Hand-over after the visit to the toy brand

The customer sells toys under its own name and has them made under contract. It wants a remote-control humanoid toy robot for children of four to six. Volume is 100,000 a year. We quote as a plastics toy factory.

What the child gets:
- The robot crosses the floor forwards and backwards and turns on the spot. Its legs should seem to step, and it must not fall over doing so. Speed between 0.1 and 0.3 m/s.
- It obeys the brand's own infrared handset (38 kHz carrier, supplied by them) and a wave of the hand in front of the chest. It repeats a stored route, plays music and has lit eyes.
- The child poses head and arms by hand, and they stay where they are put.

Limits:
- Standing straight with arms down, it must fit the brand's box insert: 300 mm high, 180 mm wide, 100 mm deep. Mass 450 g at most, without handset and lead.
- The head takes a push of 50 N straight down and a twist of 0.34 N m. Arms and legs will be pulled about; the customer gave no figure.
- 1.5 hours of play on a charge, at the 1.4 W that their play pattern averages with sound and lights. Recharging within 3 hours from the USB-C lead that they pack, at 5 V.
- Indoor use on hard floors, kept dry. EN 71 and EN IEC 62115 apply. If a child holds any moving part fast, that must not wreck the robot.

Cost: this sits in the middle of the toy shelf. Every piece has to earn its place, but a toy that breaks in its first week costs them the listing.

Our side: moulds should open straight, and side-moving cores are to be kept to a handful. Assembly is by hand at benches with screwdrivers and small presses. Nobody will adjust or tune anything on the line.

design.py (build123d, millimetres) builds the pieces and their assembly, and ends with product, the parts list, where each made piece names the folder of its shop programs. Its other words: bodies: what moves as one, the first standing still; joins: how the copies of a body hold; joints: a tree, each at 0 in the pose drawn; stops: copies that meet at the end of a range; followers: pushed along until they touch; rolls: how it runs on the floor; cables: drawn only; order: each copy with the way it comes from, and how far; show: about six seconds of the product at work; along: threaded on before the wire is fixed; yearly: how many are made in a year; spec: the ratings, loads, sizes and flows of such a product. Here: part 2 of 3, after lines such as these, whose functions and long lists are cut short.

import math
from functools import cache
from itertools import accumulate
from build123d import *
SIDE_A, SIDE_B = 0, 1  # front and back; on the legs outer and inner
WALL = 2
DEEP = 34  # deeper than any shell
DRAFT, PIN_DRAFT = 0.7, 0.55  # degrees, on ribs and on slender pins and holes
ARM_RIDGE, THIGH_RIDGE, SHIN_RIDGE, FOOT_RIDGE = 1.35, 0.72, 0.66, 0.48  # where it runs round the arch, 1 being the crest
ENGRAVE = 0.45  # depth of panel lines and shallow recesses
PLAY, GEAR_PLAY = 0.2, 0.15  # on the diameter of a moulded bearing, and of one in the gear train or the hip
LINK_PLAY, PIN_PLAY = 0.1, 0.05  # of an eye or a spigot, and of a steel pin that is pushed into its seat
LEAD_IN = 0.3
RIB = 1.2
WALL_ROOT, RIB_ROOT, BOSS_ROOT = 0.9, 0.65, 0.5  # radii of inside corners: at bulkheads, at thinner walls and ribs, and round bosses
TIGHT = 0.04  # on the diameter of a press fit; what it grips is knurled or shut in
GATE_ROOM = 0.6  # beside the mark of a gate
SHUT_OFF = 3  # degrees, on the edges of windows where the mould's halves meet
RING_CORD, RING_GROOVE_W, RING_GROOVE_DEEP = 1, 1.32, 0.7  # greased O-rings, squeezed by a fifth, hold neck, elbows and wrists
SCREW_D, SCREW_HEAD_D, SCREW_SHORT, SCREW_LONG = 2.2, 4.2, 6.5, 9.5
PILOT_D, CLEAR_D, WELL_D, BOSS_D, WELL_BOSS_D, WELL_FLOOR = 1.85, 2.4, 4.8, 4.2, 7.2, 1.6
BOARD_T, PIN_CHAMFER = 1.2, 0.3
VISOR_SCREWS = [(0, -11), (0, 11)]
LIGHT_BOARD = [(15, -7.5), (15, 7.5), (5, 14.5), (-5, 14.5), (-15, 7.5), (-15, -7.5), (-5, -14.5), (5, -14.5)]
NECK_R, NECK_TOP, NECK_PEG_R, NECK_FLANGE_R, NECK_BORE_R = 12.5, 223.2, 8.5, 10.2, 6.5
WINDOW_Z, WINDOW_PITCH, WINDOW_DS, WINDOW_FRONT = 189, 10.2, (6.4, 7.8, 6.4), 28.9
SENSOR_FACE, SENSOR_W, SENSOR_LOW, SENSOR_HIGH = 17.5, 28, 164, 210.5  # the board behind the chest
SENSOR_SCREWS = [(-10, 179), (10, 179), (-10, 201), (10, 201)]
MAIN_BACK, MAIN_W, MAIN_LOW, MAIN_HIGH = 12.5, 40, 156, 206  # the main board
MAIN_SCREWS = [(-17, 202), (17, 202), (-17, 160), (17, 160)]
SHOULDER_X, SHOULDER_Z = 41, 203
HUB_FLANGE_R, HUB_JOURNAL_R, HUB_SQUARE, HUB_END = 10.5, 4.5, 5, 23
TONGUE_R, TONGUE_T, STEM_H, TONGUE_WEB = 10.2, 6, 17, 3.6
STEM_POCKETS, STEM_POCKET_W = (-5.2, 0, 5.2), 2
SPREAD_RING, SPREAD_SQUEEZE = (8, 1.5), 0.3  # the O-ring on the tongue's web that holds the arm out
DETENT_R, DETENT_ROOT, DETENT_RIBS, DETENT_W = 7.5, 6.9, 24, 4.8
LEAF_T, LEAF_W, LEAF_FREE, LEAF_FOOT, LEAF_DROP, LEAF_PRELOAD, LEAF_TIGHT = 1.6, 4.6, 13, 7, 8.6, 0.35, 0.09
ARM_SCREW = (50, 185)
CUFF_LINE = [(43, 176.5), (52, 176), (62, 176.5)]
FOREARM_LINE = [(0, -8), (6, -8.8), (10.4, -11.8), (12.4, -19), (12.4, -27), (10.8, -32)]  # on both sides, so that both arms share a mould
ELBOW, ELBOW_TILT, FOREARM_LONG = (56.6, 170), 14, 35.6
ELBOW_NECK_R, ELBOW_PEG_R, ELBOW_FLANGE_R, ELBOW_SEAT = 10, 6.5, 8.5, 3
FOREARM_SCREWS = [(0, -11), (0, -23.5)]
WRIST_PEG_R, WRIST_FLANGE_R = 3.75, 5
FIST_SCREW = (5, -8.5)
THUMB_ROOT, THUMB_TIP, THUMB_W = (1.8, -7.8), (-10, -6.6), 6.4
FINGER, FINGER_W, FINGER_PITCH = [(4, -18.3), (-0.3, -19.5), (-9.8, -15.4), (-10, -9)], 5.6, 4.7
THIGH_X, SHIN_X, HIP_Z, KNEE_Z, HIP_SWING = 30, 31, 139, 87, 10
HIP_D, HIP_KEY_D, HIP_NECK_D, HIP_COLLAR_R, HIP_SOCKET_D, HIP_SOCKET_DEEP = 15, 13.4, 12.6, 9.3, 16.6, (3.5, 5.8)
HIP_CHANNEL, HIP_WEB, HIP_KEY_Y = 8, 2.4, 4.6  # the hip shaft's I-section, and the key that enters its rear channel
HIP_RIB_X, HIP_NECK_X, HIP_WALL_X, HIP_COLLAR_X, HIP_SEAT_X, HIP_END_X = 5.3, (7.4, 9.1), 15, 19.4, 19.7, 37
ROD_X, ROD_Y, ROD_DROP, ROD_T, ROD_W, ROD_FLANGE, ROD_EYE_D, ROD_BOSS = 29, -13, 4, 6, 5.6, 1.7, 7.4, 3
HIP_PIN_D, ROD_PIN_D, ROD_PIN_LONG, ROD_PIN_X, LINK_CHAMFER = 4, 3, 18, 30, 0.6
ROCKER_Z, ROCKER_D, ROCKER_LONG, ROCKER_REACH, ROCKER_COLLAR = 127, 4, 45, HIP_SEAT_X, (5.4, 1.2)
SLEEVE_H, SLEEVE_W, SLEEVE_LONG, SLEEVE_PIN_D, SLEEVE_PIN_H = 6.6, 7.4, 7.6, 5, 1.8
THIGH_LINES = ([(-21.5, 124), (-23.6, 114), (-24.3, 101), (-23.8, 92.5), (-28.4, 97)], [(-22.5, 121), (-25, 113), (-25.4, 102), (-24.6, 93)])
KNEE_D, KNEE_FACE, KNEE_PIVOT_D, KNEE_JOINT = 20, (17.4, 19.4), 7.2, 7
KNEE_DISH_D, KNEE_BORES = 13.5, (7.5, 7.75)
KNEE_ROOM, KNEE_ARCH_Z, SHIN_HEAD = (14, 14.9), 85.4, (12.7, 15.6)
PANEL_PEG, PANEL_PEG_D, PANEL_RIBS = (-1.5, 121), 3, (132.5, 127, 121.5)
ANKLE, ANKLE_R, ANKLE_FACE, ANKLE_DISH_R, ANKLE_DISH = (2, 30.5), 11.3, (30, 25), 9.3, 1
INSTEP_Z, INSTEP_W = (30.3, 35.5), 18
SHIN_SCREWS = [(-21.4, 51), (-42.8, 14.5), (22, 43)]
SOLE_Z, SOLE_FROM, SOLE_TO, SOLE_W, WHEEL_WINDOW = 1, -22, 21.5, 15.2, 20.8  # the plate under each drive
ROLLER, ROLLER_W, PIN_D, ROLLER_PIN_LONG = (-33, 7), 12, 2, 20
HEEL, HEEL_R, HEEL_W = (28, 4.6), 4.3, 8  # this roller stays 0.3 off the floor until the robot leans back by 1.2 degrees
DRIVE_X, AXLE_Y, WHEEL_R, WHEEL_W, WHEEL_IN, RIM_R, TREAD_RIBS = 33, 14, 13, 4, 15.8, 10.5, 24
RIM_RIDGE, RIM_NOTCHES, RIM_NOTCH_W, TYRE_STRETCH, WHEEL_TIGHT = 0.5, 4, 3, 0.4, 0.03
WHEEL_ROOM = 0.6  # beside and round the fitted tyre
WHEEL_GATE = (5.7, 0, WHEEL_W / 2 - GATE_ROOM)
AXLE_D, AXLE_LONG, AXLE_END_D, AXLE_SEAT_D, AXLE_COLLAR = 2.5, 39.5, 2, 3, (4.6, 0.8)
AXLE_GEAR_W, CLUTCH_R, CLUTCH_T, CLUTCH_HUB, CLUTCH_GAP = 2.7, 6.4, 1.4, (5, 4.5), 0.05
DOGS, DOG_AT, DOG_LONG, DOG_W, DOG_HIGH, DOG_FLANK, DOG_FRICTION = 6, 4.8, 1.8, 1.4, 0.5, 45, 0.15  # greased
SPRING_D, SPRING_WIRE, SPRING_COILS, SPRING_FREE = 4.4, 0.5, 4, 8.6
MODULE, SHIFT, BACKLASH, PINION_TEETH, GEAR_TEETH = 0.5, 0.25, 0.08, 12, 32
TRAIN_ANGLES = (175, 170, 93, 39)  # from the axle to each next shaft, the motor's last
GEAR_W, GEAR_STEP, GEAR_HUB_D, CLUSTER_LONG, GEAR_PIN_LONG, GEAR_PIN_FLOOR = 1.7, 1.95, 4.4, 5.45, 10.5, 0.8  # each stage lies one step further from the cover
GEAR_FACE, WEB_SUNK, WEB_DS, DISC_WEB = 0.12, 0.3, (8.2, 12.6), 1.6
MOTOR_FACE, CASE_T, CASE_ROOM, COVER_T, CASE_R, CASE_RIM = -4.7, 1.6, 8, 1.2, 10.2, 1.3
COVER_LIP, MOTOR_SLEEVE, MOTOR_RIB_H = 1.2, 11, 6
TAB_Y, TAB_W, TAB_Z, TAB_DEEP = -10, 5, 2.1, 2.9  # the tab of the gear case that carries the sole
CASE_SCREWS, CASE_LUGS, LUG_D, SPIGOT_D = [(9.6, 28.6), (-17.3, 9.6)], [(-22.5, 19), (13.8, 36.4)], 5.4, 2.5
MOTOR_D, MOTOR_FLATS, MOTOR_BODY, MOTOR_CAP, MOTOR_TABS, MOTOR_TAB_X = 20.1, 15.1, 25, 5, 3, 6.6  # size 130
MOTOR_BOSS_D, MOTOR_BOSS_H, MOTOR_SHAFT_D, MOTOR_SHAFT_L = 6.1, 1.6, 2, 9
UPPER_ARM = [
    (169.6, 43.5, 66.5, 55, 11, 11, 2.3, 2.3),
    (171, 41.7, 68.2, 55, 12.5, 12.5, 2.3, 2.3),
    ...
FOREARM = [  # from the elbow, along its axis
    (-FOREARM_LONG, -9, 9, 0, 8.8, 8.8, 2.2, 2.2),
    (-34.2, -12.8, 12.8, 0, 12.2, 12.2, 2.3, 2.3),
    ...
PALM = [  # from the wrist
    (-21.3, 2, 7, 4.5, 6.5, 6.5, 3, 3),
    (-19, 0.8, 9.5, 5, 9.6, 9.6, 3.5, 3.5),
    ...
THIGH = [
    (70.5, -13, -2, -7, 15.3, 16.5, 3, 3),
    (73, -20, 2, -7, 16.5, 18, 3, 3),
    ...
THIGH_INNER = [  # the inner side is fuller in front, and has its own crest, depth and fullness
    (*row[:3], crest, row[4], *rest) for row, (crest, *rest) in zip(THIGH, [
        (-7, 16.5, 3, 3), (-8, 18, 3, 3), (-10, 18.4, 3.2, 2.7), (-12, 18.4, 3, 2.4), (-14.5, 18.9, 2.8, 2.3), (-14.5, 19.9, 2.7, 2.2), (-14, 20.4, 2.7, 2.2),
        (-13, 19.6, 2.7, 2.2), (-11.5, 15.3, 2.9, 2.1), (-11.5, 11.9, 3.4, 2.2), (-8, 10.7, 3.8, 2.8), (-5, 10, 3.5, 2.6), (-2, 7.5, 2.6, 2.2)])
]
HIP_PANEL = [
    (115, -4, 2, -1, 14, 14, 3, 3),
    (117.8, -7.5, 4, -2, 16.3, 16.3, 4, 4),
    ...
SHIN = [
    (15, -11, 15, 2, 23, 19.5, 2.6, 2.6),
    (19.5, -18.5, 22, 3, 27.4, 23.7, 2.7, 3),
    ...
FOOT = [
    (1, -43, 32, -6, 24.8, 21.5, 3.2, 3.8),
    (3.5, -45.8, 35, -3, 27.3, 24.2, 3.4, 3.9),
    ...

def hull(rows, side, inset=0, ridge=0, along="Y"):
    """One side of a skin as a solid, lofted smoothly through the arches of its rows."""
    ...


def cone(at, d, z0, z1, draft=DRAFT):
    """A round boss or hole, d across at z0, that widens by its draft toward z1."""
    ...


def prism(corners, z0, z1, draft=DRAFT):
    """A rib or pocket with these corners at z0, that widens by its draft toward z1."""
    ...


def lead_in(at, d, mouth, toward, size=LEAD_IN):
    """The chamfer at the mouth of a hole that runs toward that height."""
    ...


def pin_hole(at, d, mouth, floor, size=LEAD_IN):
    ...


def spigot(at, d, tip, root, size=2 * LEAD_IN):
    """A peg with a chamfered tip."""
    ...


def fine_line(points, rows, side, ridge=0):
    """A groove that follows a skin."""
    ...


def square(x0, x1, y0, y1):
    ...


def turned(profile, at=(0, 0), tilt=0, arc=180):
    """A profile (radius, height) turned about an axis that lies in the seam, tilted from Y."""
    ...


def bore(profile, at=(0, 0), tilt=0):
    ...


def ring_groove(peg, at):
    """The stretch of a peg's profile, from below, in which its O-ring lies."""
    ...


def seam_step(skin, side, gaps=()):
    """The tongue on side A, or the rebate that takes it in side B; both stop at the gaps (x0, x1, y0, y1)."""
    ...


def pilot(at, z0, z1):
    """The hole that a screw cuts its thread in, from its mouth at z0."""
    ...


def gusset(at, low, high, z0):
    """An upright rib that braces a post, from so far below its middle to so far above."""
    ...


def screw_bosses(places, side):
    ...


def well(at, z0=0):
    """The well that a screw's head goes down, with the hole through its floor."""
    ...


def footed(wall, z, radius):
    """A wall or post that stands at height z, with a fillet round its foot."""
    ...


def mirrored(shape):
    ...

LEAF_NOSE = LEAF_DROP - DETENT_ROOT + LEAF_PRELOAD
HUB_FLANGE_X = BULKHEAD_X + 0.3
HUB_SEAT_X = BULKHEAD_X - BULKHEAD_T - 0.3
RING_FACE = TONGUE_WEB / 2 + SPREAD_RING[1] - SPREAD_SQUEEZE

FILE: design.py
def hub_core():
    """The side core that forms the pilot hole in the hub's square."""
    return Solid.make_cylinder(PILOT_D / 2, 60, Plane((HUB_END + SCREW_SHORT - SHOULDER_X, 0, 0), z_dir=(-1, 0, 0)))


def make_shoulder_hub():
    """The tongue on which the arm spreads, and the journal on which it swings; the origin lies where both axes cross."""
    flange, seat, end = (x - SHOULDER_X for x in (HUB_FLANGE_X, HUB_SEAT_X, HUB_END))
    with BuildPart() as hub:
        with BuildSketch():
            Circle(TONGUE_R)
            with Locations((flange + 1, 0)):
                Rectangle(6, STEM_H, align=(Align.MIN, Align.CENTER))
            Circle((BOSS_D + PLAY) / 2, mode=Mode.SUBTRACT)
        extrude(amount=TONGUE_T / 2, both=True)
        for way in (-1, 1):  # cored out between rim and eye
            web = way * TONGUE_WEB / 2
            add(cone((0, 0), 2 * TONGUE_R - 4, web, way * TONGUE_T, 2) - cone((0, 0), SPREAD_RING[0] + 0.1, web, way * TONGUE_T, -2), mode=Mode.SUBTRACT)
            for y in STEM_POCKETS:  # the ribs between them carry the arm when it is pushed to front or back
                end_of_pocket = -math.sqrt((TONGUE_R - 0.8) ** 2 - max(abs(y) - STEM_POCKET_W / 2, 0) ** 2)
                add(prism(square(flange + 1.8, end_of_pocket, y - STEM_POCKET_W / 2, y + STEM_POCKET_W / 2), way * RIB, way * TONGUE_T, 2), mode=Mode.SUBTRACT)
        add(bore([(HUB_JOURNAL_R - 1.5, seat - 0.05), (HUB_JOURNAL_R, seat), (HUB_JOURNAL_R, flange), (HUB_FLANGE_R, flange + 0.15),
                  (HUB_FLANGE_R, flange + 1.55), (1, flange + 1.8)], tilt=-90))
        with Locations(((seat + end) / 2, 0)):
            Box(seat - end, HUB_SQUARE, HUB_SQUARE, rotation=(45, 0, 0))
        add(hub_core(), mode=Mode.SUBTRACT)
    return hub.part


def make_detent_wheel():
    """Ribbed wheel on the hub's square."""
    ribs = [(r * math.cos(a := math.tau * (k + step) / DETENT_RIBS), r * math.sin(a))
            for k in range(DETENT_RIBS) for r, step in ((DETENT_ROOT, 0), (DETENT_R, 0.29), (DETENT_R, 0.71))]
    with BuildPart() as wheel:
        with BuildSketch():
            Polygon(*ribs, align=None)
            Circle(CLEAR_D / 2, mode=Mode.SUBTRACT)
        extrude(amount=DETENT_W)
        with BuildSketch():
            Rectangle(HUB_SQUARE + 0.1, HUB_SQUARE + 0.1, rotation=45)
        extrude(amount=HUB_SEAT_X - HUB_END, mode=Mode.SUBTRACT)
    return wheel.part


def make_spring_leaf():
    """Acetal leaf whose nose clicks over the detent wheel."""
    nose = LEAF_NOSE
    tail, taper = -LEAF_FREE - LEAF_FOOT, (LEAF_FOOT - 0.6) * math.tan(math.radians(DRAFT))  # the foot wedges in its socket
    with BuildPart() as leaf:
        with BuildSketch():
            Polygon((tail, -0.35), (tail, 0.35 - LEAF_T), (tail + 0.6, taper - LEAF_T), (-LEAF_FREE, -LEAF_T), (-1.4, -LEAF_T), (0, nose - 2.3), (nose, -1), (nose, 0),
                    (0.1, nose - 0.1), (-0.1, nose - 0.1), (-nose, 0), (-LEAF_FREE, 0), (tail + 0.6, -taper), align=None)
        extrude(amount=LEAF_W / 2, both=True)
    return leaf.part


@cache
def upper_arm_skin(side, inset):
    return [hull(UPPER_ARM, side, inset, ARM_RIDGE)]


def upper_arm_openings(side):
    """The slot for the hub's tongue, and the socket of the elbow."""
    with BuildPart() as slot:
        with BuildSketch(Plane.XY.offset(-TONGUE_T / 2)):
            with Locations((SHOULDER_X, SHOULDER_Z)):
                Circle(TONGUE_R + 0.3)
                Polygon((-14, -12.3), (-4, -9.3), (0, -4.5), (14, -1), (14, 14), (-14, 14), align=None)
        extrude(amount=TONGUE_T + (LINK_PLAY, 0)[side])
    neck, peg = ELBOW_NECK_R + 0.25, ELBOW_PEG_R + PLAY / 2
    return [slot.part, bore([(neck, -5), (neck, ELBOW_SEAT - 0.1), (peg, ELBOW_SEAT + 0.05), (peg, ELBOW_SEAT + WALL + 1)], ELBOW, ELBOW_TILT)]


def upper_arm_half(side):
    pivot, (ring, cord) = (SHOULDER_X, SHOULDER_Z), SPREAD_RING
    ring_rib = cone(pivot, ring + 2 * cord, 0, DEEP) - cone(pivot, ring + 0.2, 0, DEEP, -DRAFT)
    with BuildPart() as half:
        add(upper_arm_skin(side, 0))
        add(fine_line(CUFF_LINE, UPPER_ARM, side, ARM_RIDGE), mode=Mode.SUBTRACT)
        with BuildPart(mode=Mode.SUBTRACT):
            add(upper_arm_skin(side, WALL))
            add(prism(square(-20, 20, -8, ELBOW_SEAT + WALL), 0, DEEP).moved(Location(ELBOW, ELBOW_TILT)), mode=Mode.SUBTRACT)
            add([*([ring_rib, cone(pivot, BOSS_D, RING_FACE, DEEP)], [cone(pivot, WELL_BOSS_D, 0, DEEP)])[side], *screw_bosses([ARM_SCREW], side)], mode=Mode.SUBTRACT)
        lip, mode = seam_step(upper_arm_skin, side, [(30, 75, 160, ELBOW[1] + 9), (20, 75, SHOULDER_Z - 11.5, 220)])
        add(lip, mode=mode)
        add(upper_arm_openings(side), mode=Mode.SUBTRACT)
        if side == SIDE_A:  # the screw draws this post hard on the other half, and the ring rib then squeezes the O-ring
            add([cone(pivot, BOSS_D, -TONGUE_T / 2, TONGUE_T / 2 + 1, 0), ring_rib & cone(pivot, 2 * TONGUE_R, RING_FACE, TONGUE_T / 2 + 1, 0)])
            add(pilot(pivot, -TONGUE_T / 2, SCREW_SHORT), mode=Mode.SUBTRACT)
        else:
            add([well(pivot, TONGUE_T / 2), well(ARM_SCREW)], mode=Mode.SUBTRACT)
    return half.part


@cache
def make_left_upper_arm_front():
    return upper_arm_half(SIDE_A)


def make_right_upper_arm_front():
    return mirrored(make_left_upper_arm_front())


@cache
def make_right_upper_arm_back():
    return upper_arm_half(SIDE_B)


def make_left_upper_arm_back():
    return mirrored(make_right_upper_arm_back())


@cache
def forearm_skin(side, inset):
    return [hull(FOREARM, side, inset)]


def forearm_openings():
    """The hollow of the elbow's neck, and the bore of the wrist."""
    wide, narrow, wrist = ELBOW_NECK_R - WALL, ELBOW_PEG_R - WALL, WRIST_PEG_R + PLAY / 2
    return [bore([(wide - 1, -7), (wide, -5.5), (wide, ELBOW_SEAT - WALL - 0.4), (narrow, ELBOW_SEAT - WALL), (narrow, ELBOW_SEAT + 6)]),
            bore([(1, -FOREARM_LONG - 0.8), (wrist, -FOREARM_LONG - 0.4), (wrist, -FOREARM_LONG + WALL + 1)])]


def forearm_half(side):
    flange = ELBOW_SEAT + WALL + 0.2
    with BuildPart() as half:
        add(forearm_skin(side, 0))
        if side == SIDE_A:
            add(fine_line([(-x, y) for x, y in FOREARM_LINE[:0:-1]] + FOREARM_LINE, FOREARM, side), mode=Mode.SUBTRACT)
        add(turned([(ELBOW_NECK_R, -6), (ELBOW_NECK_R, ELBOW_SEAT - 0.25), (ELBOW_PEG_R, ELBOW_SEAT - 0.1), *ring_groove(ELBOW_PEG_R, ELBOW_SEAT + WALL / 2),
                    (ELBOW_PEG_R, flange), (ELBOW_FLANGE_R, flange + 0.1), (ELBOW_FLANGE_R, flange + 1.6), (1, flange + 1.9)]))
        with BuildPart(mode=Mode.SUBTRACT):
            add(forearm_skin(side, WALL))
            add(screw_bosses(FOREARM_SCREWS, side), mode=Mode.SUBTRACT)
        lip, mode = seam_step(forearm_skin, side)
        add(lip, mode=mode)
        add(forearm_openings(), mode=Mode.SUBTRACT)
        if side == SIDE_B:
            add([well(at) for at in FOREARM_SCREWS], mode=Mode.SUBTRACT)
    return half.part


def make_forearm_front():
    return forearm_half(SIDE_A)


def make_forearm_back():
    return forearm_half(SIDE_B)


@cache
def palm_skin(side, inset):
    return [hull(PALM, side, inset)]


def phalanx(a, b, wide, high, edge):
    """One joint of a finger: a drafted bar with a rounded back."""
    with BuildPart() as bar:
        with BuildSketch():
            SlotCenterPoint(((a[0] + b[0]) / 2, (a[1] + b[1]) / 2), b, wide)
        extrude(amount=high, taper=1)
        if edge:
            fillet(bar.faces().sort_by(Axis.Z)[-1].edges(), edge)
    return bar.part


def finger_cores():
    """Blades that hollow the fingers and the thumb from the seam."""
    return [phalanx(FINGER[1], FINGER[2], 1.9, 2 * FINGER_PITCH - 2.4, 0), phalanx((THUMB_ROOT[0] - 2.4, THUMB_ROOT[1] + 0.2), THUMB_TIP, 2.4, 2 * FINGER_PITCH - 2.4, 0),
            cone((FINGER[2][0] - 0.1, FINGER[2][1] + 3.8), 1.8, 0, 2 * FINGER_PITCH - 3, -1)]


def fist_half(side):
    thumb_high, flange = (11.6, 9)[side], WALL + 0.2
    with BuildPart() as half:
        add(palm_skin(side, 0))
        for k, (a, b) in enumerate(zip(FINGER, FINGER[1:])):
            wide = FINGER_W - 0.2 * k
            add(phalanx(a, b, wide + 0.9, FINGER_PITCH + 0.3 - 0.1 * k, 1.2))  # middle or ring finger; they step
            add(phalanx(a, b, wide - 0.3, 2 * FINGER_PITCH - 0.2 * k, 1.7))  # index or little finger
        add(phalanx(THUMB_ROOT, THUMB_TIP, THUMB_W, thumb_high, 2.2))
        for at in FINGER[1:3]:  # knuckles
            add(cone(at, 3.4, 2 * FINGER_PITCH + 0.5, FINGER_PITCH + 3, 17))
        add(cone(THUMB_ROOT, 9.6, thumb_high - 2, 0, 1))  # the ball of the thumb
        if side == SIDE_A:
            add(cone(THUMB_ROOT, 8.2, thumb_high - 0.2, thumb_high - 2, 20))
            add(cone(THUMB_ROOT, 6, thumb_high + 0.6, thumb_high - 0.5, 40))
        add(turned([(WRIST_PEG_R, -1), *ring_groove(WRIST_PEG_R, WALL / 2), (WRIST_PEG_R, flange), (WRIST_FLANGE_R, flange + 0.1), (WRIST_FLANGE_R, flange + 1.6),
                    (1, flange + 1.8)]))
        with BuildPart(mode=Mode.SUBTRACT):
            add(palm_skin(side, WALL))
            add(screw_bosses([FIST_SCREW], side), mode=Mode.SUBTRACT)
        lip, mode = seam_step(palm_skin, side, [(-8, 2, -13, -4)])
        add(lip, mode=mode)
        add(finger_cores(), mode=Mode.SUBTRACT)
        if side == SIDE_B:
            add(well(FIST_SCREW), mode=Mode.SUBTRACT)
    return half.part


@cache
def make_left_fist_front():
    return fist_half(SIDE_A)


def make_right_fist_front():
    return mirrored(make_left_fist_front())


@cache
def make_right_fist_back():
    return fist_half(SIDE_B)


def make_left_fist_back():
    return mirrored(make_right_fist_back())


# ---------------------------------------------------------------- legs

HIP, KNEE = (0, HIP_Z), (0, KNEE_Z)
ROD_TOP, ROD_FOOT = (ROD_Y, HIP_Z - ROD_DROP), (ROD_Y, KNEE_Z - ROD_DROP)
ROD_REACH = math.hypot(ROD_Y, ROD_DROP)
HIP_PIN_LONG = 2 * ROD_X + ROD_T
PANEL_SEAT, HIP_SEAT = HIP_END_X - THIGH_X + 1.5, THIGH_X - HIP_SEAT_X
HIP_END_D = HIP_KEY_D - 2 * (HIP_END_X - HIP_SEAT_X) * math.tan(math.radians(DRAFT))


@cache
def thigh_skin(side, inset):
    hip = [cone(HIP, HIP_SOCKET_D + 0.4 - 2 * inset, HIP_SEAT - inset, 0, 1)] if side == SIDE_B else []
    return [hull((THIGH, THIGH_INNER)[side], side, inset, (THIGH_RIDGE, 0)[side]), cone(KNEE, KNEE_D - 2 * inset, KNEE_FACE[side] - inset, 0, 1), *hip]


def knee_room(side):
    """The arch that the shin stands in, open to the back behind the knee. Before and above the pivot the cheek keeps its whole wall, which carries the knee disc."""
    wide, top = KNEE_ROOM[side], KNEE_Z + KNEE_D / 2 + 0.6
    with BuildPart() as room:
        with BuildSketch(Plane.YZ.offset(-35)):
            with BuildLine():
                Polyline((KNEE_ARCH_Z, 0), (KNEE_ARCH_Z, -2), (60, -2), (60, wide), (KNEE_ARCH_Z - 11, wide))
                Bezier((KNEE_ARCH_Z - 11, wide), (KNEE_ARCH_Z - 2, wide - 1), (KNEE_ARCH_Z - 0.5, wide - 4), (KNEE_ARCH_Z, 0))
            make_face()
        extrude(amount=32)
        add(prism([(-9, 62), (20, 62), (20, top), (1, top), (-9, KNEE_Z)], wide + 0.05, -1.5, SHUT_OFF))
    return room.part


def hip_socket():
    """The hole for the hip shaft, with its key."""
    key = prism(square(HIP_KEY_Y, HIP_KEY_D, HIP_Z - (HIP_CHANNEL - PLAY) / 2, HIP_Z + (HIP_CHANNEL - PLAY) / 2), 2, HIP_SEAT + 1, -PIN_DRAFT)
    return cone(HIP, HIP_KEY_D + LINK_PLAY, HIP_SEAT, 2, -DRAFT) - key


def pin_track(wide, swing, z0, z1, draft):
    """A curved slot about the hip, along the way of the hip pin; it widens toward z1."""
    toward = math.degrees(math.atan2(-ROD_DROP, ROD_Y))
    with BuildPart() as track:
        for z in (z0, z1):
            with BuildSketch(Plane.XY.offset(z)):
                with BuildLine(mode=Mode.PRIVATE) as sweep:
                    CenterArc(HIP, ROD_REACH, toward - swing, 2 * swing)
                SlotArc(sweep.edge(), wide + 2 * abs(z - z0) * math.tan(math.radians(draft)))
        loft(ruled=True)
    return track.part


def rocker_eye(toward, wider=0):
    """One of the two funnels that meet in a close throat round the rocker bar."""
    half = (ROCKER_D + GEAR_PLAY) / 2 + wider
    return prism(square(-half, half, ROCKER_Z - half - PLAY, ROCKER_Z + half + (1.2 if toward > HIP_SEAT else 0.05)), HIP_SEAT, toward, 10)


def thigh_half(side, ribs):
    with BuildPart() as half:
        add(thigh_skin(side, 0))
        fillet(half.faces().filter_by(Plane.XY).sort_by(Axis.Z)[-1].edges(), 0.5)  # the knee boss's rim
        add(cone(KNEE, KNEE_DISH_D, KNEE_FACE[side] - ENGRAVE + 0.05, KNEE_FACE[side] + 1, 50), mode=Mode.SUBTRACT)
        add(fine_line(THIGH_LINES[side], (THIGH, THIGH_INNER)[side], side, (THIGH_RIDGE, 0)[side]), mode=Mode.SUBTRACT)
        with BuildPart(mode=Mode.SUBTRACT):
            add(thigh_skin(side, WALL))
            add(ribs, mode=Mode.SUBTRACT)
        lip, mode = seam_step(thigh_skin, side)
        add(lip, mode=mode)
        add(knee_room(side), mode=Mode.SUBTRACT)
        thrust = SHIN_HEAD[side] + (SHIN_X - THIGH_X) * (1 - 2 * side) + 0.15
        add(cone(KNEE, KNEE_PIVOT_D + 3.5, thrust, KNEE_FACE[side] - 1))
    return half.part


@cache
def make_left_thigh_outer():
    end, mouth = HIP_END_X - THIGH_X, HIP_END_X - THIGH_X - HIP_SOCKET_DEEP[SIDE_A]
    keeper = gusset(ROD_TOP, 5, 5, HIP_PIN_LONG / 2 - THIGH_X + 0.3)  # shuts the hip pin in and keeps the rod's eye on it
    socket = cone(HIP, HIP_SOCKET_D - 0.4, mouth, DEEP) - cone(HIP, HIP_END_D, mouth, DEEP, -DRAFT)  # carries the hip shaft's end
    with BuildPart() as outer:
        add(thigh_half(SIDE_A, [cone(HIP, WELL_BOSS_D + 3, end, DEEP), keeper, socket]))
        add(cone(HIP, HIP_END_D + LINK_PLAY, end, 0), mode=Mode.SUBTRACT)
        add(cone(KNEE, KNEE_PIVOT_D, KNEE_JOINT, KNEE_FACE[SIDE_A] - 1))
        add(pilot(KNEE, KNEE_JOINT, KNEE_FACE[SIDE_A] - WALL), mode=Mode.SUBTRACT)
        add([cone(HIP, WELL_BOSS_D + PLAY, PANEL_SEAT, DEEP), cone(HIP, CLEAR_D, 0, PANEL_SEAT, 0)], mode=Mode.SUBTRACT)
        add(cone(PANEL_PEG, PANEL_PEG_D + PLAY, 5, DEEP, 0), mode=Mode.SUBTRACT)
    return outer.part


def make_right_thigh_outer():
    return mirrored(make_left_thigh_outer())


def hip_spot_face():
    return cone(HIP, 2 * HIP_COLLAR_R + 0.8, HIP_SEAT, DEEP, 3)


@cache
def make_right_thigh_inner():
    """The fence holds the rod's eye behind the pin's slot, in sight, while the leg is fitted."""
    pad, top, slack = HIP_SEAT - 1.8, THIGH_X - ROD_X + ROD_T / 2 + 0.3, 0.3
    fence = pin_track(ROD_EYE_D + 3.4, HIP_SWING, top, 16, DRAFT) - pin_track(ROD_EYE_D + 0.6, HIP_SWING, top, 16, -DRAFT)
    ribs = [cone(HIP, HIP_SOCKET_D, HIP_SEAT - HIP_SOCKET_DEEP[SIDE_B], DEEP), cone(HIP, 2 * HIP_COLLAR_R + 3.6, pad, DEEP), cone((0, ROCKER_Z), 2 * ROCKER_D + 1, pad, DEEP), fence]
    with BuildPart() as inner:
        add(thigh_half(SIDE_B, ribs))
        add(cone(KNEE, KNEE_PIVOT_D, -KNEE_JOINT, KNEE_FACE[SIDE_B] - 1, PIN_DRAFT))
        add([well(KNEE, -KNEE_JOINT), hip_spot_face()], mode=Mode.SUBTRACT)
        add([hip_socket(), rocker_eye(pad - 1), rocker_eye(KNEE_FACE[SIDE_B])], mode=Mode.SUBTRACT)
        add(pin_track(HIP_PIN_D + 2 * slack, HIP_SWING - math.degrees((slack - 0.03) / ROD_REACH), 2, 16, 0), mode=Mode.SUBTRACT)
    return inner.part


def make_left_thigh_inner():
    return mirrored(make_right_thigh_inner())


@cache
def make_left_hip_panel():
    with BuildPart() as panel:
        add(hull(HIP_PANEL, SIDE_A))
        with BuildPart(mode=Mode.SUBTRACT):  # grooves between the slanted ribs
            with BuildSketch(Plane.XY.offset(PANEL_SEAT)):
                with Locations(*[(-2.2, z) for z in PANEL_RIBS]):
                    SlotOverall(11.5, 1.8, rotation=-35)
            extrude(amount=DEEP)
            add(hull(HIP_PANEL, SIDE_A, 0.7), mode=Mode.SUBTRACT)
        add(hull(THIGH, SIDE_A, -0.05, THIGH_RIDGE), mode=Mode.SUBTRACT)
        with BuildPart():
            add([cone(HIP, WELL_BOSS_D, PANEL_SEAT, DEEP), cone(PANEL_PEG, PANEL_PEG_D, PANEL_SEAT + 3, DEEP, 0)])
            add(hull(HIP_PANEL, SIDE_A, 1), mode=Mode.INTERSECT)
        add(well(HIP, PANEL_SEAT), mode=Mode.SUBTRACT)
    return panel.part


def make_right_hip_panel():
    return mirrored(make_left_hip_panel())


def hip_shaft_core():
    """The side core that forms the pilot hole in the hip shaft's end."""
    return cone((0, 0), PILOT_D - 0.15, HIP_END_X - SCREW_LONG + 1.5, 90, PIN_DRAFT).rotate(Axis.Y, 90)


def make_hip_shaft():
    """Stub shaft of I-section: it sits in both halves of the thigh and turns in two bearings of the pelvis. The motor's leads lie in its rear channel.."""
    r, neck, (start, end), tip = HIP_D / 2, HIP_NECK_D / 2, HIP_NECK_X, HIP_RIB_X - 0.3
    with BuildPart() as shaft:
        add(bore([(1, tip - 0.1), (r - LEAD_IN, tip), (r, tip + LEAD_IN), (r, start - 0.05), (neck, start), (neck, end), (r, end + 0.05), (r, HIP_SEAT_X - 0.02),
                  (HIP_KEY_D / 2, HIP_SEAT_X), (HIP_END_D / 2, HIP_END_X - 0.9), (HIP_END_D / 2 - 0.8, HIP_END_X - 0.1), (1, HIP_END_X)], tilt=-90))
        with BuildPart(mode=Mode.SUBTRACT):
            add([prism(square(0, HIP_END_X + 2, -HIP_CHANNEL / 2, HIP_CHANNEL / 2), way * HIP_WEB / 2, way * HIP_D, 1) for way in (-1, 1)])
            add(bore([(1, HIP_END_X - SCREW_LONG + 0.5), (BOSS_D / 2 + 0.2, HIP_END_X - SCREW_LONG + 1.8), (BOSS_D / 2 + 0.2, HIP_END_X + 3)], tilt=-90), mode=Mode.SUBTRACT)
        add(hip_shaft_core(), mode=Mode.SUBTRACT)
    return shaft.part


def make_leg_rod():
    """With the thigh it forms a parallelogram that keeps the sole level. H-section: it buckles at 640 N, which is 95 N at the sole.."""
    foot, top, half, pocket = (0, 0), (0, HIP_Z - KNEE_Z), ROD_T / 2, ROD_W / 2 - ROD_FLANGE
    with BuildPart() as rod:
        with BuildSketch():
            Rectangle(ROD_W, top[1], align=(Align.CENTER, Align.MIN))
            with Locations(foot, top):
                Circle(ROD_EYE_D / 2)
        extrude(amount=half, both=True, taper=DRAFT)
        add([prism(square(-pocket, pocket, ROD_EYE_D / 2, top[1] - ROD_EYE_D / 2), way * WALL / 2, way * ROD_T, 1) for way in (-1, 1)], mode=Mode.SUBTRACT)
        add(cone(top, ROD_EYE_D - 0.2, -half - ROD_BOSS, -half))  # runs in the thigh's fence
        add([pin_hole(top, HIP_PIN_D + LINK_PLAY, -half - ROD_BOSS, half, LINK_CHAMFER), pin_hole(foot, ROD_PIN_D + LINK_PLAY, half, -half),
             lead_in(foot, ROD_PIN_D + LINK_PLAY, -half, half)], mode=Mode.SUBTRACT)
    return rod.part


def make_rocker_sleeve():
    """Carries the rocker bar on two upright pivots."""
    hole, end, reach = ROCKER_D - TIGHT, SLEEVE_LONG / 2, SLEEVE_H / 2 + SLEEVE_PIN_H
    with BuildPart() as sleeve:
        with BuildSketch():
            RectangleRounded(SLEEVE_W, SLEEVE_H, 1)
        extrude(amount=end, both=True, taper=DRAFT)
        add(bore([(SLEEVE_PIN_D / 2 - LEAD_IN, -reach), (SLEEVE_PIN_D / 2, LEAD_IN - reach), (SLEEVE_PIN_D / 2, reach - LEAD_IN), (SLEEVE_PIN_D / 2 - LEAD_IN, reach)]))
        add([pin_hole((0, 0), hole, end, -end), lead_in((0, 0), hole, -end, end)], mode=Mode.SUBTRACT)
    return sleeve.part


def pin_profile(d, long, tip=PIN_CHAMFER, between=()):
    """Radius and height along a steel pin with chamfered ends."""
    return [(d / 2 - tip, -long / 2), (d / 2, tip - long / 2), *between, (d / 2, long / 2 - tip), (d / 2 - tip, long / 2)]


def collar_profile(below, above, collar, start):
    """The stretch of a pin's profile that is upset to a collar."""
    d, thick = collar
    return [(below / 2, start), (d / 2, start), (d / 2, start + thick), (above / 2, start + thick)]


def steel_pin(profile):
    # Axles and rocker bar are knurled at their press seats, and drawn plain
    with BuildPart() as pin:
        with BuildSketch(Plane.XZ):
            Polygon((0, profile[0][1]), *profile, (0, profile[-1][1]), align=None)
        revolve()
    return pin.part

ROCKER_PROFILE = pin_profile(ROCKER_D, ROCKER_LONG, LINK_CHAMFER, collar_profile(ROCKER_D, ROCKER_D, ROCKER_COLLAR, SLEEVE_LONG / 2))
HIP_PIN_PROFILE = pin_profile(HIP_PIN_D, HIP_PIN_LONG, LINK_CHAMFER)


def make_rocker_bar():
    """Pressed into its sleeve as far as the collar."""
    return steel_pin(ROCKER_PROFILE)


def make_hip_pin():
    """Pushed through the pelvis, and shut in between the thighs."""
    return steel_pin(HIP_PIN_PROFILE)


@cache
def shin_skin(side, inset):
    face = ANKLE_FACE[side]
    ankle = cone(ANKLE, 2 * ANKLE_R - 1.2 * inset, face - inset * (1 + ANKLE_DISH / WALL), face - 9, 33)
    return [hull(SHIN, side, inset, SHIN_RIDGE), hull(FOOT, side, inset, FOOT_RIDGE), ankle]


def instep_notch(inset):
    low, high = INSTEP_Z
    return prism([(-32, high + 3.5 + inset), (-24.3 + inset, high + inset / 2), (-24.5 + inset, low - inset), (-32, low - inset)], -2, INSTEP_W + inset, 1)


def across_foot(side, z):
    """The depth in a shin half of what lies so far from the drive's middle."""
    return z + (DRIVE_X - SHIN_X) * (1 - 2 * side)


def shin_openings(side):
    """The slot of the rod and the wires, and the windows of the rollers, the sole plate and the wheel."""
    x, r = ROLLER
    heel = cone(HEEL, 2 * HEEL_R + 0.6, HEEL_W / 2 + 0.2, -2, SHUT_OFF) + prism(square(HEEL[0] - 3.4, HEEL[0] + 3.4, -1, HEEL[1]), HEEL_W / 2 + 0.2, -2, SHUT_OFF)
    return [prism(square(ROD_Y - 8, -1.2, KNEE_Z - 0.5, 100), 6.5, -2, SHUT_OFF), prism(square(x - r + 0.4, x + r - 0.4, -1, r - 2.8), ROLLER_W / 2 + 0.4, -2, SHUT_OFF), heel,
            prism(square(SOLE_FROM - 0.22, SOLE_TO + 0.22, -1, SOLE_Z + WALL + 2), -2, across_foot(side, SOLE_W + 0.1), -SHUT_OFF),
            prism(square(AXLE_Y - WHEEL_WINDOW / 2, AXLE_Y + WHEEL_WINDOW / 2, -2, WHEEL_R / 2), across_foot(side, WHEEL_IN + WHEEL_W + WHEEL_ROOM), -3, SHUT_OFF)]


def shin_half(side):
    lug = across_foot(side, 0.05 - CASE_IN)
    cheek, heel_cheek, outward = ROLLER_W / 2 + 0.2, HEEL_W / 2 + 0.2, 1 - 2 * side
    rod_cheek = outward * (ROD_X - SHIN_X) + ROD_T / 2 + 0.15
    rollers = [cone(ROLLER, BOSS_D, cheek, DEEP, PIN_DRAFT) + gusset(ROLLER, ROLLER[1], 0, cheek + 0.4), cone(HEEL, BOSS_D, heel_cheek, DEEP, PIN_DRAFT)]
    rod_boss = cone(ROD_FOOT, 2 * ROD_PIN_D, rod_cheek, DEEP) + gusset(ROD_FOOT, 7.5, 0, rod_cheek + 0.4)
    pin_holes = [*[pin_hole(at, PIN_D + PIN_PLAY, mouth, ROLLER_PIN_LONG / 2 + 0.2, 0.5) for at, mouth in ((ROLLER, cheek), (HEEL, heel_cheek))],
                 pin_hole(ROD_FOOT, ROD_PIN_D + PIN_PLAY, rod_cheek, outward * (ROD_PIN_X - SHIN_X) + ROD_PIN_LONG / 2 + 0.2, 0.5)]
    posts = [cone(at, 3.8, lug, DEEP, PIN_DRAFT) + gusset(at, 0, 6, lug + 0.5) for at in CASE_LUGS]
    motor_stop = cone(SHAFTS[-1], 3.5, across_foot(side, MOTOR_FACE + MOTOR_BODY + MOTOR_TABS / 2 + 0.3), DEEP)
    with BuildPart() as half:
        add(shin_skin(side, 0))
        add(cone(KNEE, KNEE_PIVOT_D + 4, SHIN_HEAD[side], 4, 1))
        add(instep_notch(0), mode=Mode.SUBTRACT)
        add(cone(ANKLE, 2 * ANKLE_DISH_R - 1, ANKLE_FACE[side] - ANKLE_DISH, DEEP, 25), mode=Mode.SUBTRACT)
        with BuildPart(mode=Mode.SUBTRACT):
            add(shin_skin(side, WALL))
            if side == SIDE_A:  # the wheel arch, where the foot's wall turns into the shin's
                add(cone((AXLE_Y, WHEEL_R), 2 * (WHEEL_R + TYRE_STRETCH + WHEEL_ROOM), across_foot(side, WHEEL_IN + WHEEL_W + WHEEL_ROOM), 0))
            add(instep_notch(WALL), mode=Mode.SUBTRACT)
            add([*screw_bosses(SHIN_SCREWS, side), *posts, *rollers, rod_boss, motor_stop,
                 cone(KNEE, KNEE_PIVOT_D + 3.6, SHIN_HEAD[side] - 4, DEEP)], mode=Mode.SUBTRACT)
        lip, mode = seam_step(shin_skin, side, [(-32, -18, INSTEP_Z[0] - 3, INSTEP_Z[1] + 3), (-41, HEEL[0] + 10, -2, 4.5), (HEEL[0], HEEL[0] + 10, 0, 2 * HEEL[1]), (-23, 20, KNEE_Z - 9, 100)])
        add(lip, mode=mode)
        add([spigot(at, SPIGOT_D, lug - 2.8, lug) for at in CASE_LUGS])
        add([*shin_openings(side), *pin_holes, pin_hole(KNEE, KNEE_BORES[side], SHIN_HEAD[side], 0)], mode=Mode.SUBTRACT)
        if side == SIDE_B:
            add([well(at) for at in SHIN_SCREWS], mode=Mode.SUBTRACT)
    return half.part


@cache
def make_left_shin_outer():
    return shin_half(SIDE_A)


def make_right_shin_outer():
    return mirrored(make_left_shin_outer())


@cache
def make_right_shin_inner():
    return shin_half(SIDE_B)


def make_left_shin_inner():
    return mirrored(make_right_shin_inner())


def case_bed(wider=0):
    """The shallow pocket in the sole on which the gear case stops."""
    axle = AXLE_Y - (SOLE_FROM + SOLE_TO) / 2
    return prism(square(-SOLE_W - 1, wider, axle - 5 - wider, axle + 3 + wider), WHEEL_R - CASE_R - SOLE_Z - 0.05 - wider, WALL + 0.2, 20)


def make_sole():
    """Closes the foot between the wheels. Its socket is pressed on the gear case's tab, and its tongues then lie on the foot's floor.."""
    half, top, tab, floor = (SOLE_TO - SOLE_FROM) / 2, WALL + 0.05, TAB_Y - (SOLE_FROM + SOLE_TO) / 2, TAB_Z - SOLE_Z - 0.05
    end = [(x, half - 0.1 - abs(x) * math.tan(math.radians(SHUT_OFF))) for x in (SOLE_W, 0, -SOLE_W)]
    socket, slot = (square(CASE_IN - grow, MOTOR_FACE + grow, tab - TAB_W / 2 - grow, tab + TAB_W / 2 + grow) for grow in (RIB, -TIGHT))
    with BuildPart() as sole:
        add(prism(end + [(x, -y) for x, y in end[::-1]], top, 0, -1))
        chamfer(sole.faces().sort_by(Axis.Z)[0].edges(), 0.3)
        for way in (-1, 1):
            add(prism(square(-4, 4, way * (half - 1.3), way * (half + 1.5)), top, WALL + 1.4, -1))
        add(case_bed(), mode=Mode.SUBTRACT)
        add(prism(socket, floor + TAB_DEEP, top, 1))
        add([prism(slot, floor - 0.1, floor + TAB_DEEP, 0), prism(slot, floor + TAB_DEEP - 0.5, floor + TAB_DEEP + 0.05, 35)], mode=Mode.SUBTRACT)
    return sole.part


def spoked_disc(radius, wide, hole):
    """A rim and a hub on a web in the middle."""
    with BuildPart() as disc:
        Cylinder(radius, wide)
        chamfer(disc.edges().filter_by(GeomType.CIRCLE), 0.4)
        for way in (-1, 1):
            floor = way * DISC_WEB / 2
            add(cone((0, 0), 2 * (radius - DISC_WEB), floor, way * wide, 1) - cone((0, 0), hole + 2 * DISC_WEB, floor, way * wide, -1), mode=Mode.SUBTRACT)
        Cylinder(hole / 2, wide, mode=Mode.SUBTRACT)
        chamfer(disc.edges().filter_by(GeomType.CIRCLE).filter_by(lambda e: e.radius < hole * 0.6), 0.3)
    return disc.part


def make_heel_roller():
    end, face, hub = HEEL_W / 2, HEEL_W / 2 - GATE_ROOM, BOSS_D / 2
    with BuildPart() as roller:
        with BuildSketch(Plane.XZ):  # crowned, for draft; its faces fall away from the hub
            Polygon((0, -end), (hub, -end), (hub + 0.3, -face), (HEEL_R - 0.1, -face), (HEEL_R, 0), (HEEL_R - 0.1, face), (hub + 0.3, face), (hub, end), (0, end), align=None)
        revolve()
        add([pin_hole((0, 0), PIN_D + PLAY, end, -end), lead_in((0, 0), PIN_D + PLAY, -end, end)], mode=Mode.SUBTRACT)
    return roller.part


def make_toe_roller():
    with BuildPart() as roller:
        add(spoked_disc(ROLLER[1], ROLLER_W, PIN_D + PLAY))
        for way in (-1, 1):  # only the hub touches the foot's bosses, and the gate's mark lies on the sunk rim
            add(cone((0, 0), 3 * ROLLER[1], way * (ROLLER_W / 2 - GATE_ROOM), way * ROLLER_W, 0) - cone((0, 0), ROLLER[1], 0, way * ROLLER_W, 0), mode=Mode.SUBTRACT)
        add(bore([(ROLLER[1] - 0.15, -ROLLER_W / 2), (ROLLER[1], 0), (ROLLER[1] - 0.15, ROLLER_W / 2)]).rotate(Axis.X, 90), mode=Mode.INTERSECT)  # crowned, for draft
    return roller.part


# ---------------------------------------------------------------- foot drive

STAGE_RATIO, CENTRES = GEAR_TEETH / PINION_TEETH, MODULE * (GEAR_TEETH + PINION_TEETH) / 2
SHAFTS = list(accumulate(TRAIN_ANGLES, initial=(AXLE_Y, WHEEL_R), func=lambda at, angle: (
    at[0] + CENTRES * math.cos(math.radians(angle)), at[1] + CENTRES * math.sin(math.radians(angle)))))  # axle, three cluster gears, motor
PHASES = list(accumulate(TRAIN_ANGLES, initial=0, func=lambda turn, angle: (
    angle + 180 + 180 / PINION_TEETH - (turn - angle) * STAGE_RATIO) % 360))  # each pinion's tooth stands in a gap
CASE_IN = MOTOR_FACE - CASE_T
COVER_IN = CASE_IN - CASE_ROOM
SHAFT_END = MOTOR_FACE - MOTOR_SHAFT_L  # the pinion is pressed on until it is flush
LEVELS = {k: SHAFT_END - 0.1 + (3 - k) * GEAR_STEP for k in (1, 2, 3)}  # where the cluster gear on each shaft begins
PIN_ENDS = {k: [level + (CLUSTER_LONG + way * GEAR_PIN_LONG) / 2 for way in (-1, 1)] for k, level in LEVELS.items()}  # each pin is shut in between blind holes

# The slip clutch: the axle gear is loose on the axle, and a spring holds its grooves on the dogs of a disc that is pressed on the axle.
CLUTCH_FACE = LEVELS[1] + CLUSTER_LONG
AXLE_GEAR_AT = CLUTCH_FACE - CLUTCH_GAP - AXLE_GEAR_W
SPRING_SEAT = COVER_IN + PLAY / 2 + AXLE_COLLAR[1]
SPRING_FITTED = AXLE_GEAR_AT - SPRING_SEAT
SPRING_RATE = 79300 * SPRING_WIRE ** 4 / (8 * (SPRING_D - SPRING_WIRE) ** 3 * SPRING_COILS)  # N/mm
CLUTCH_TORQUE = SPRING_RATE * (SPRING_FREE - SPRING_FITTED + DOG_HIGH) * DOG_AT * math.tan(math.radians(DOG_FLANK) + math.atan(DOG_FRICTION)) / 1000  # N m


def gear_outline(teeth, shift):
    """Involute teeth of 20 degrees, the first on +X."""
    pitch, angle = MODULE * teeth / 2, math.radians(20)
    base, root, tip = pitch * math.cos(angle), pitch - MODULE * (1.25 - shift), pitch + MODULE * (1 + shift)
    involute = lambda r: math.tan(a := math.acos(min(base / r, 1))) - a
    half = lambda r: (MODULE * (math.pi / 2 + 2 * shift * math.tan(angle)) - BACKLASH / 2) / (2 * pitch) + involute(pitch) - involute(r)
    start = max(base, root)
    radii = (start, (start + tip) / 2, tip)
    with BuildSketch() as outline:
        with BuildLine():
            for middle in (math.tau * k / teeth for k in range(teeth)):
                at = lambda r, way, turn=middle: (r * math.cos(turn + way * half(r)), r * math.sin(turn + way * half(r)))
                for way in (-1, 1):
                    Line(at(root, way), at(start, way))
                    ThreePointArc(*[at(r, way) for r in radii])
                Line(at(tip, -1), at(tip, 1))
                Line(at(root, 1), at(root, -1, middle + math.tau / teeth))
        make_face()
    return outline.sketch


def through_hole(d, long):
    """The bore of a hub, chamfered at both ends."""
    return pin_hole((0, 0), d, 0, long) + lead_in((0, 0), d, long, 0)


def make_motor_pinion():
    with BuildPart() as pinion:
        extrude(gear_outline(PINION_TEETH, SHIFT), amount=2 * GEAR_STEP)
        add(through_hole(MOTOR_SHAFT_D - 0.07, 2 * GEAR_STEP), mode=Mode.SUBTRACT)  # on the motor's knurled shaft
    return pinion.part


def sunk_web(floor, out):
    """A ring sunk in a gear's face, so that the gate's mark clears the next gear."""
    return cone((0, 0), WEB_DS[1], floor, out, 10) - cone((0, 0), WEB_DS[0], floor, out, -10)


def make_cluster_gear():
    with BuildPart() as gear:
        extrude(gear_outline(GEAR_TEETH, -SHIFT).moved(Pos(0, 0, GEAR_FACE)), amount=GEAR_W)
        add([sunk_web(GEAR_FACE + WEB_SUNK, 0), sunk_web(GEAR_FACE + GEAR_W - WEB_SUNK, GEAR_STEP)], mode=Mode.SUBTRACT)
        add(cone((0, 0), GEAR_HUB_D, 0, CLUSTER_LONG, 0))
        extrude(gear_outline(PINION_TEETH, SHIFT).moved(Pos(0, 0, GEAR_FACE)), amount=CLUSTER_LONG - 2 * GEAR_FACE)
        add(through_hole(PIN_D + GEAR_PLAY, CLUSTER_LONG), mode=Mode.SUBTRACT)
    return gear.part


def dogs(long, wide, tip, root):
    dog = prism(square(DOG_AT - long / 2, DOG_AT + long / 2, -wide / 2, wide / 2), tip, root, 90 - DOG_FLANK)
    return [dog.rotate(Axis.Z, 360 * k / DOGS) for k in range(DOGS)]


def make_axle_gear():
    """At the clutch's 0.05 N m its teeth carry 6 N, which is 16 MPa at their roots."""
    with BuildPart() as gear:
        extrude(gear_outline(GEAR_TEETH, -SHIFT), amount=AXLE_GEAR_W)
        add([sunk_web(WEB_SUNK, -0.1), through_hole(AXLE_SEAT_D + LINK_PLAY, AXLE_GEAR_W)], mode=Mode.SUBTRACT)
        add(dogs(DOG_LONG + 0.2, DOG_W - 0.2, AXLE_GEAR_W - DOG_HIGH - 0.1, AXLE_GEAR_W + 0.1), mode=Mode.SUBTRACT)  # the dogs bear on their flanks
    return gear.part


def make_clutch_disc():
    hub, long = CLUTCH_HUB
    with BuildPart() as disc:
        add([cone((0, 0), 2 * CLUTCH_R, 0, CLUTCH_T, -1), cone((0, 0), hub, long, CLUTCH_T, 1)])
        add(dogs(DOG_LONG, DOG_W, -CLUTCH_GAP - DOG_HIGH, 0))
        add(through_hole(AXLE_D - TIGHT, long), mode=Mode.SUBTRACT)
    return disc.part


def make_clutch_spring():
    with BuildPart() as spring:
        with BuildSketch():
            Circle(SPRING_D / 2)
            Circle(SPRING_D / 2 - SPRING_WIRE, mode=Mode.SUBTRACT)
        extrude(amount=SPRING_FITTED)
    return spring.part


def shoulder_profile(large, small, face):
    """The cone on which the chamfer of a hub stops when its face is at that height."""
    start = face + LEAD_IN - (large - small + TIGHT) / 2
    return [(large / 2, start), (small / 2, start + (large - small) / 2)]


WHEEL_SHOULDER = shoulder_profile(AXLE_D, AXLE_END_D, WHEEL_IN)
AXLE_PROFILE = pin_profile(AXLE_END_D, AXLE_LONG, PIN_CHAMFER, [
    *[(r, -z) for r, z in WHEEL_SHOULDER[::-1]], *collar_profile(AXLE_D, AXLE_SEAT_D, AXLE_COLLAR, SPRING_SEAT - AXLE_COLLAR[1]),
    *shoulder_profile(AXLE_SEAT_D, AXLE_D, CLUTCH_FACE), *WHEEL_SHOULDER])


def make_axle():
    """Stepped, so that clutch disc and wheels stop on shoulders, and the wheels' knurls pass through the bearings untouched."""
    return steel_pin(AXLE_PROFILE)


def case_outline(inset):
    """Goes round the gears at the same distance from each shaft."""
    with BuildSketch() as outline:
        Polygon(SHAFTS[0], SHAFTS[4], SHAFTS[3], SHAFTS[2], SHAFTS[1], align=None)
        offset(amount=CASE_R - inset)
    return outline.sketch


def can_outline(grow):
    with BuildSketch() as can:
        Circle(MOTOR_D / 2 + grow)
        Rectangle(2 * MOTOR_D, MOTOR_FLATS + 2 * grow, mode=Mode.INTERSECT)
    return can.sketch


def motor_ribs():
    """Four ribs in the sleeve grip the motor's can; their ramps lead it in."""
    with BuildPart() as ribs:
        for turn, reach in ((0, MOTOR_D / 2), (90, MOTOR_FLATS / 2), (180, MOTOR_D / 2), (270, MOTOR_FLATS / 2)):
            with BuildSketch(Plane.XZ.rotated((0, 0, turn))):
                Polygon((reach - TIGHT, 0), (reach + 0.8, 0), (reach + 0.8, MOTOR_RIB_H + 3), (reach - TIGHT, MOTOR_RIB_H), align=None)
            extrude(amount=RIB / 2, both=True)
    return [rib.moved(Pos(*SHAFTS[-1], MOTOR_FACE)) for rib in ribs.solids()]


def clutch_room(wall, mouth=CASE_IN):
    """The well for the last pinion, the axle gear and the clutch disc, or its outside; the corners at its floor are rounded."""
    floor, hub_end = CLUTCH_FACE + CLUTCH_T + 0.4 + wall, CLUTCH_FACE + CLUTCH_HUB[1] + PLAY / 2 + wall
    wells = [cone(SHAFTS[0], 2 * (CASE_R - CASE_RIM - 0.2 + wall), floor, mouth, 1), cone(SHAFTS[1], MODULE * PINION_TEETH + 2.4 + 2 * wall, floor, mouth, 1)]
    return [*[well.fillet(RIB_ROOT + wall, well.edges().group_by(Axis.Z)[-1]) for well in wells], cone(SHAFTS[0], CLUTCH_HUB[0] + 0.8 + 2 * wall, hub_end, mouth, 1)]


def make_gear_case():
    """Rim, sleeve, clutch well and posts stand on its plate with rounded roots."""
    with BuildSketch(Plane.XY.offset(CASE_IN)) as plate:
        add(case_outline(0))
        add(can_outline(1.7).moved(Pos(*SHAFTS[-1])))
        for at, toward, wide in zip(CASE_LUGS + CASE_SCREWS[1:], (SHAFTS[2], SHAFTS[4], SHAFTS[2]), (LUG_D + 2.4 * RIB_ROOT, LUG_D + 2.4 * RIB_ROOT, LUG_D + 0.4)):
            SlotCenterPoint(((at[0] + toward[0]) / 2, (at[1] + toward[1]) / 2), at, wide)
        with Locations((TAB_Y, TAB_Z)):
            Rectangle(TAB_W, 2 * TAB_DEEP, align=(Align.CENTER, Align.MIN))
    with BuildPart() as rim:  # round the gears
        extrude(case_outline(0.1).moved(Pos(0, 0, CASE_IN)), amount=CASE_ROOM, dir=(0, 0, -1), taper=1)
        extrude(case_outline(CASE_RIM).moved(Pos(0, 0, COVER_IN)), amount=CASE_ROOM, dir=(0, 0, 1), taper=DRAFT, mode=Mode.SUBTRACT)
    with BuildPart() as sleeve:  # round the motor
        extrude(can_outline(1.6).moved(Pos(*SHAFTS[-1], MOTOR_FACE)), amount=MOTOR_SLEEVE, taper=1)
        extrude(can_outline(0.4).moved(Pos(*SHAFTS[-1], MOTOR_FACE + MOTOR_SLEEVE)), amount=MOTOR_SLEEVE, dir=(0, 0, -1), taper=DRAFT, mode=Mode.SUBTRACT)
    *wells, hub = clutch_room(CASE_RIM, MOTOR_FACE)
    with BuildPart() as case:
        extrude(plate.sketch, amount=CASE_T)
        add([footed(wall, CASE_IN, RIB_ROOT) for wall in (rim.part, *[cone(at, BOSS_D + 0.4, COVER_IN, CASE_IN) for at in CASE_SCREWS])])
        add([footed(wall, MOTOR_FACE, RIB_ROOT) for wall in (sleeve.part, *wells, *[cone(at, LUG_D - 0.3, -CASE_IN, MOTOR_FACE) for at in CASE_LUGS])])
        extrude(plate.sketch, amount=DEEP, both=True, mode=Mode.INTERSECT)
        add([hub, *motor_ribs()])
        add(footed(cone(SHAFTS[0], AXLE_D + 2.8, WHEEL_IN - 0.3, hub_top := hub.bounding_box().max.Z), hub_top, RIB_ROOT))  # the axle's long bearing
        add(prism(square(AXLE_Y - RIB / 2, AXLE_Y + RIB / 2, SOLE_Z + WALL + 0.3, WHEEL_R), WHEEL_IN - 2, MOTOR_FACE + RIB))  # its keel
        add(clutch_room(0, CASE_IN - RIB_ROOT), mode=Mode.SUBTRACT)
        for k, level in LEVELS.items():  # each pin's boss holds its gear at its level
            face, end = level + CLUSTER_LONG + PLAY / 2, PIN_ENDS[k][1]
            add(cone(SHAFTS[k], GEAR_HUB_D, face, end + GEAR_PIN_FLOOR, 0))
            add(pin_hole(SHAFTS[k], PIN_D - TIGHT, face, end), mode=Mode.SUBTRACT)
        add([cone(SHAFTS[0], AXLE_D + GEAR_PLAY, COVER_IN, WHEEL_IN, 0), pin_hole(SHAFTS[-1], MOTOR_BOSS_D + PIN_PLAY, MOTOR_FACE, CASE_IN)], mode=Mode.SUBTRACT)
        add([cone(SHAFTS[0], AXLE_D + 0.5, WHEEL_IN - 3, COVER_IN), *[pilot(at, COVER_IN, CASE_IN) for at in CASE_SCREWS]], mode=Mode.SUBTRACT)
        add([cone(at, SPIGOT_D + PLAY, way * CASE_IN, -way * 0.8, -DRAFT) + lead_in(at, SPIGOT_D + PLAY, way * CASE_IN, 0) for at in CASE_LUGS for way in (-1, 1)], mode=Mode.SUBTRACT)
    return case.part


def make_gear_cover():
    outside, lip = COVER_IN - COVER_T, case_outline(CASE_RIM + LINK_PLAY / 2)
    with BuildPart() as cover:
        with BuildSketch(Plane.XY.offset(COVER_IN)):
            add(case_outline(0.1))
            SlotCenterPoint(((CASE_SCREWS[1][0] + SHAFTS[2][0]) / 2, (CASE_SCREWS[1][1] + SHAFTS[2][1]) / 2), CASE_SCREWS[1], LUG_D)
        extrude(amount=-COVER_T)
        with BuildPart():  # the lip that sets the cover's bearings to the case's; it stops short of the first gear and the screws' bosses
            extrude(lip.moved(Pos(0, 0, COVER_IN)), amount=COVER_LIP - LEAD_IN, dir=(0, 0, 1))
            extrude(lip.moved(Pos(0, 0, COVER_IN + COVER_LIP - LEAD_IN)), amount=LEAD_IN, dir=(0, 0, 1), taper=45)
            extrude(case_outline(CASE_RIM + RIB).moved(Pos(0, 0, COVER_IN)), amount=COVER_LIP, dir=(0, 0, 1), mode=Mode.SUBTRACT)
            add([cone(at, d, COVER_IN, CASE_IN, 0) for at, d in ((SHAFTS[3], 2.4 * CENTRES), *[(at, 2 * BOSS_D) for at in CASE_SCREWS])], mode=Mode.SUBTRACT)
        for k, level in LEVELS.items():  # bosses that carry the pins' other ends
            face, end = level - PLAY / 2, PIN_ENDS[k][0] - PLAY / 2
            add(cone(SHAFTS[k], GEAR_HUB_D, face, min(end - GEAR_PIN_FLOOR, COVER_IN)))
            add(pin_hole(SHAFTS[k], PIN_D + LINK_PLAY, face, end, 0.4), mode=Mode.SUBTRACT)
        add(cone(SHAFTS[1], PIN_D, PIN_ENDS[1][0] - 1.3, outside, 1), mode=Mode.SUBTRACT)  # cores the tallest boss
        add([cone(SHAFTS[0], AXLE_D + GEAR_PLAY, outside, COVER_IN, 0), *[cone(at, CLEAR_D, outside, COVER_IN, 0) for at in CASE_SCREWS]], mode=Mode.SUBTRACT)
    return cover.part


GEAR_PIN_PROFILE = pin_profile(PIN_D, GEAR_PIN_LONG)


def make_gear_pin():
    return steel_pin(GEAR_PIN_PROFILE)


def rim_ridge(rim):
    """The ridge round the rim that keeps the tyre on when the robot turns; its notches key the tyre."""
    with BuildPart() as ridge:
        with BuildSketch(Plane.XZ):
            Polygon((rim - 0.5, -0.9), (rim, -0.8), (rim + RIM_RIDGE, -0.5), (rim + RIM_RIDGE, 0.5), (rim, 0.8), (rim - 0.5, 0.9), align=None)
        revolve()
        with PolarLocations(rim, RIM_NOTCHES, start_angle=180 / RIM_NOTCHES):
            Box(4 * RIM_RIDGE, RIM_NOTCH_W, WHEEL_W, mode=Mode.SUBTRACT)
    return ridge.part


def make_wheel():
    with BuildPart() as wheel:
        add([spoked_disc(RIM_R, WHEEL_W, AXLE_END_D - WHEEL_TIGHT), rim_ridge(RIM_R)])
        add(cone(WHEEL_GATE[:2], 2 * RIB, WHEEL_GATE[2], 0, 15))  # the pad of its gate, sunk under rim and hub
    return wheel.part


def make_tyre():
    with BuildPart() as tyre:
        with BuildSketch():
            Circle(WHEEL_R)
            with PolarLocations(WHEEL_R + 0.1, TREAD_RIBS, start_angle=180 / TREAD_RIBS):  # grooves between the ridges
                Circle(0.6, mode=Mode.SUBTRACT)
            Circle(RIM_R - TYRE_STRETCH, mode=Mode.SUBTRACT)  # stretched over the rim
        extrude(amount=WHEEL_W / 2, both=True)
        add(rim_ridge(RIM_R - TYRE_STRETCH), mode=Mode.SUBTRACT)
    return tyre.part


# ---------------------------------------------------------------- boards

MAIN_Z = (MAIN_LOW + MAIN_HIGH) / 2
MAIN_BOARD = square(-MAIN_W / 2, MAIN_W / 2, MAIN_LOW - MAIN_Z, MAIN_HIGH - MAIN_Z)
MAIN_HOLES = [(x, y - MAIN_Z) for x, y in MAIN_SCREWS]
SENSOR_BOARD = square(-SENSOR_W / 2, SENSOR_W / 2, SENSOR_LOW - WINDOW_Z, SENSOR_HIGH - WINDOW_Z)
SENSOR_HOLES = [(x, y - WINDOW_Z) for x, y in SENSOR_SCREWS]


def bare_board(corners, holes):
    with BuildPart() as board:
        with BuildSketch():
            Polygon(*corners, align=None)
            with Locations(*holes):
                Circle(CLEAR_D / 2, mode=Mode.SUBTRACT)
        extrude(amount=BOARD_T)
    return board.part


def make_main_board():
    return bare_board(MAIN_BOARD, MAIN_HOLES)


def make_sensor_board():
    return bare_board(SENSOR_BOARD, SENSOR_HOLES)


def make_light_board():
    return bare_board(LIGHT_BOARD, VISOR_SCREWS)


# ---------------------------------------------------------------- bought parts

UP, DOWN = (Align.CENTER, Align.CENTER, Align.MIN), (Align.CENTER, Align.CENTER, Align.MAX)


def make_screw(long):
    r, head = SCREW_D / 2, SCREW_HEAD_D / 2
    with BuildPart() as screw:
        with BuildSketch(Plane.XZ):
            Polygon((0, -long), (0.2, -long), (r, 1.8 - long), (r, 0), (head, 0), (head, 1), (1.4, 1.8), (0, 1.8), align=None)
        revolve()
        with BuildSketch(Plane.XY.offset(1.8)):
            Rectangle(2.2, 0.5)
            Rectangle(0.5, 2.2)
        extrude(amount=-1, mode=Mode.SUBTRACT)
    return screw.part


def make_dowel(d, long):
    with BuildPart() as dowel:
        Cylinder(d / 2, long, align=UP)
        chamfer(dowel.edges().filter_by(GeomType.CIRCLE), 0.2)
    return dowel.part


O_RINGS = {**{name: (2 * peg - 1.5 * RING_CORD, RING_CORD) for name, peg in (("Neck", NECK_PEG_R), ("Elbow", ELBOW_PEG_R), ("Wrist", WRIST_PEG_R))},
           "Shoulder": SPREAD_RING}


def make_o_ring(inside, cord):
    with BuildPart() as ring:
        Torus((inside + cord) / 2, cord / 2)
    return ring.part
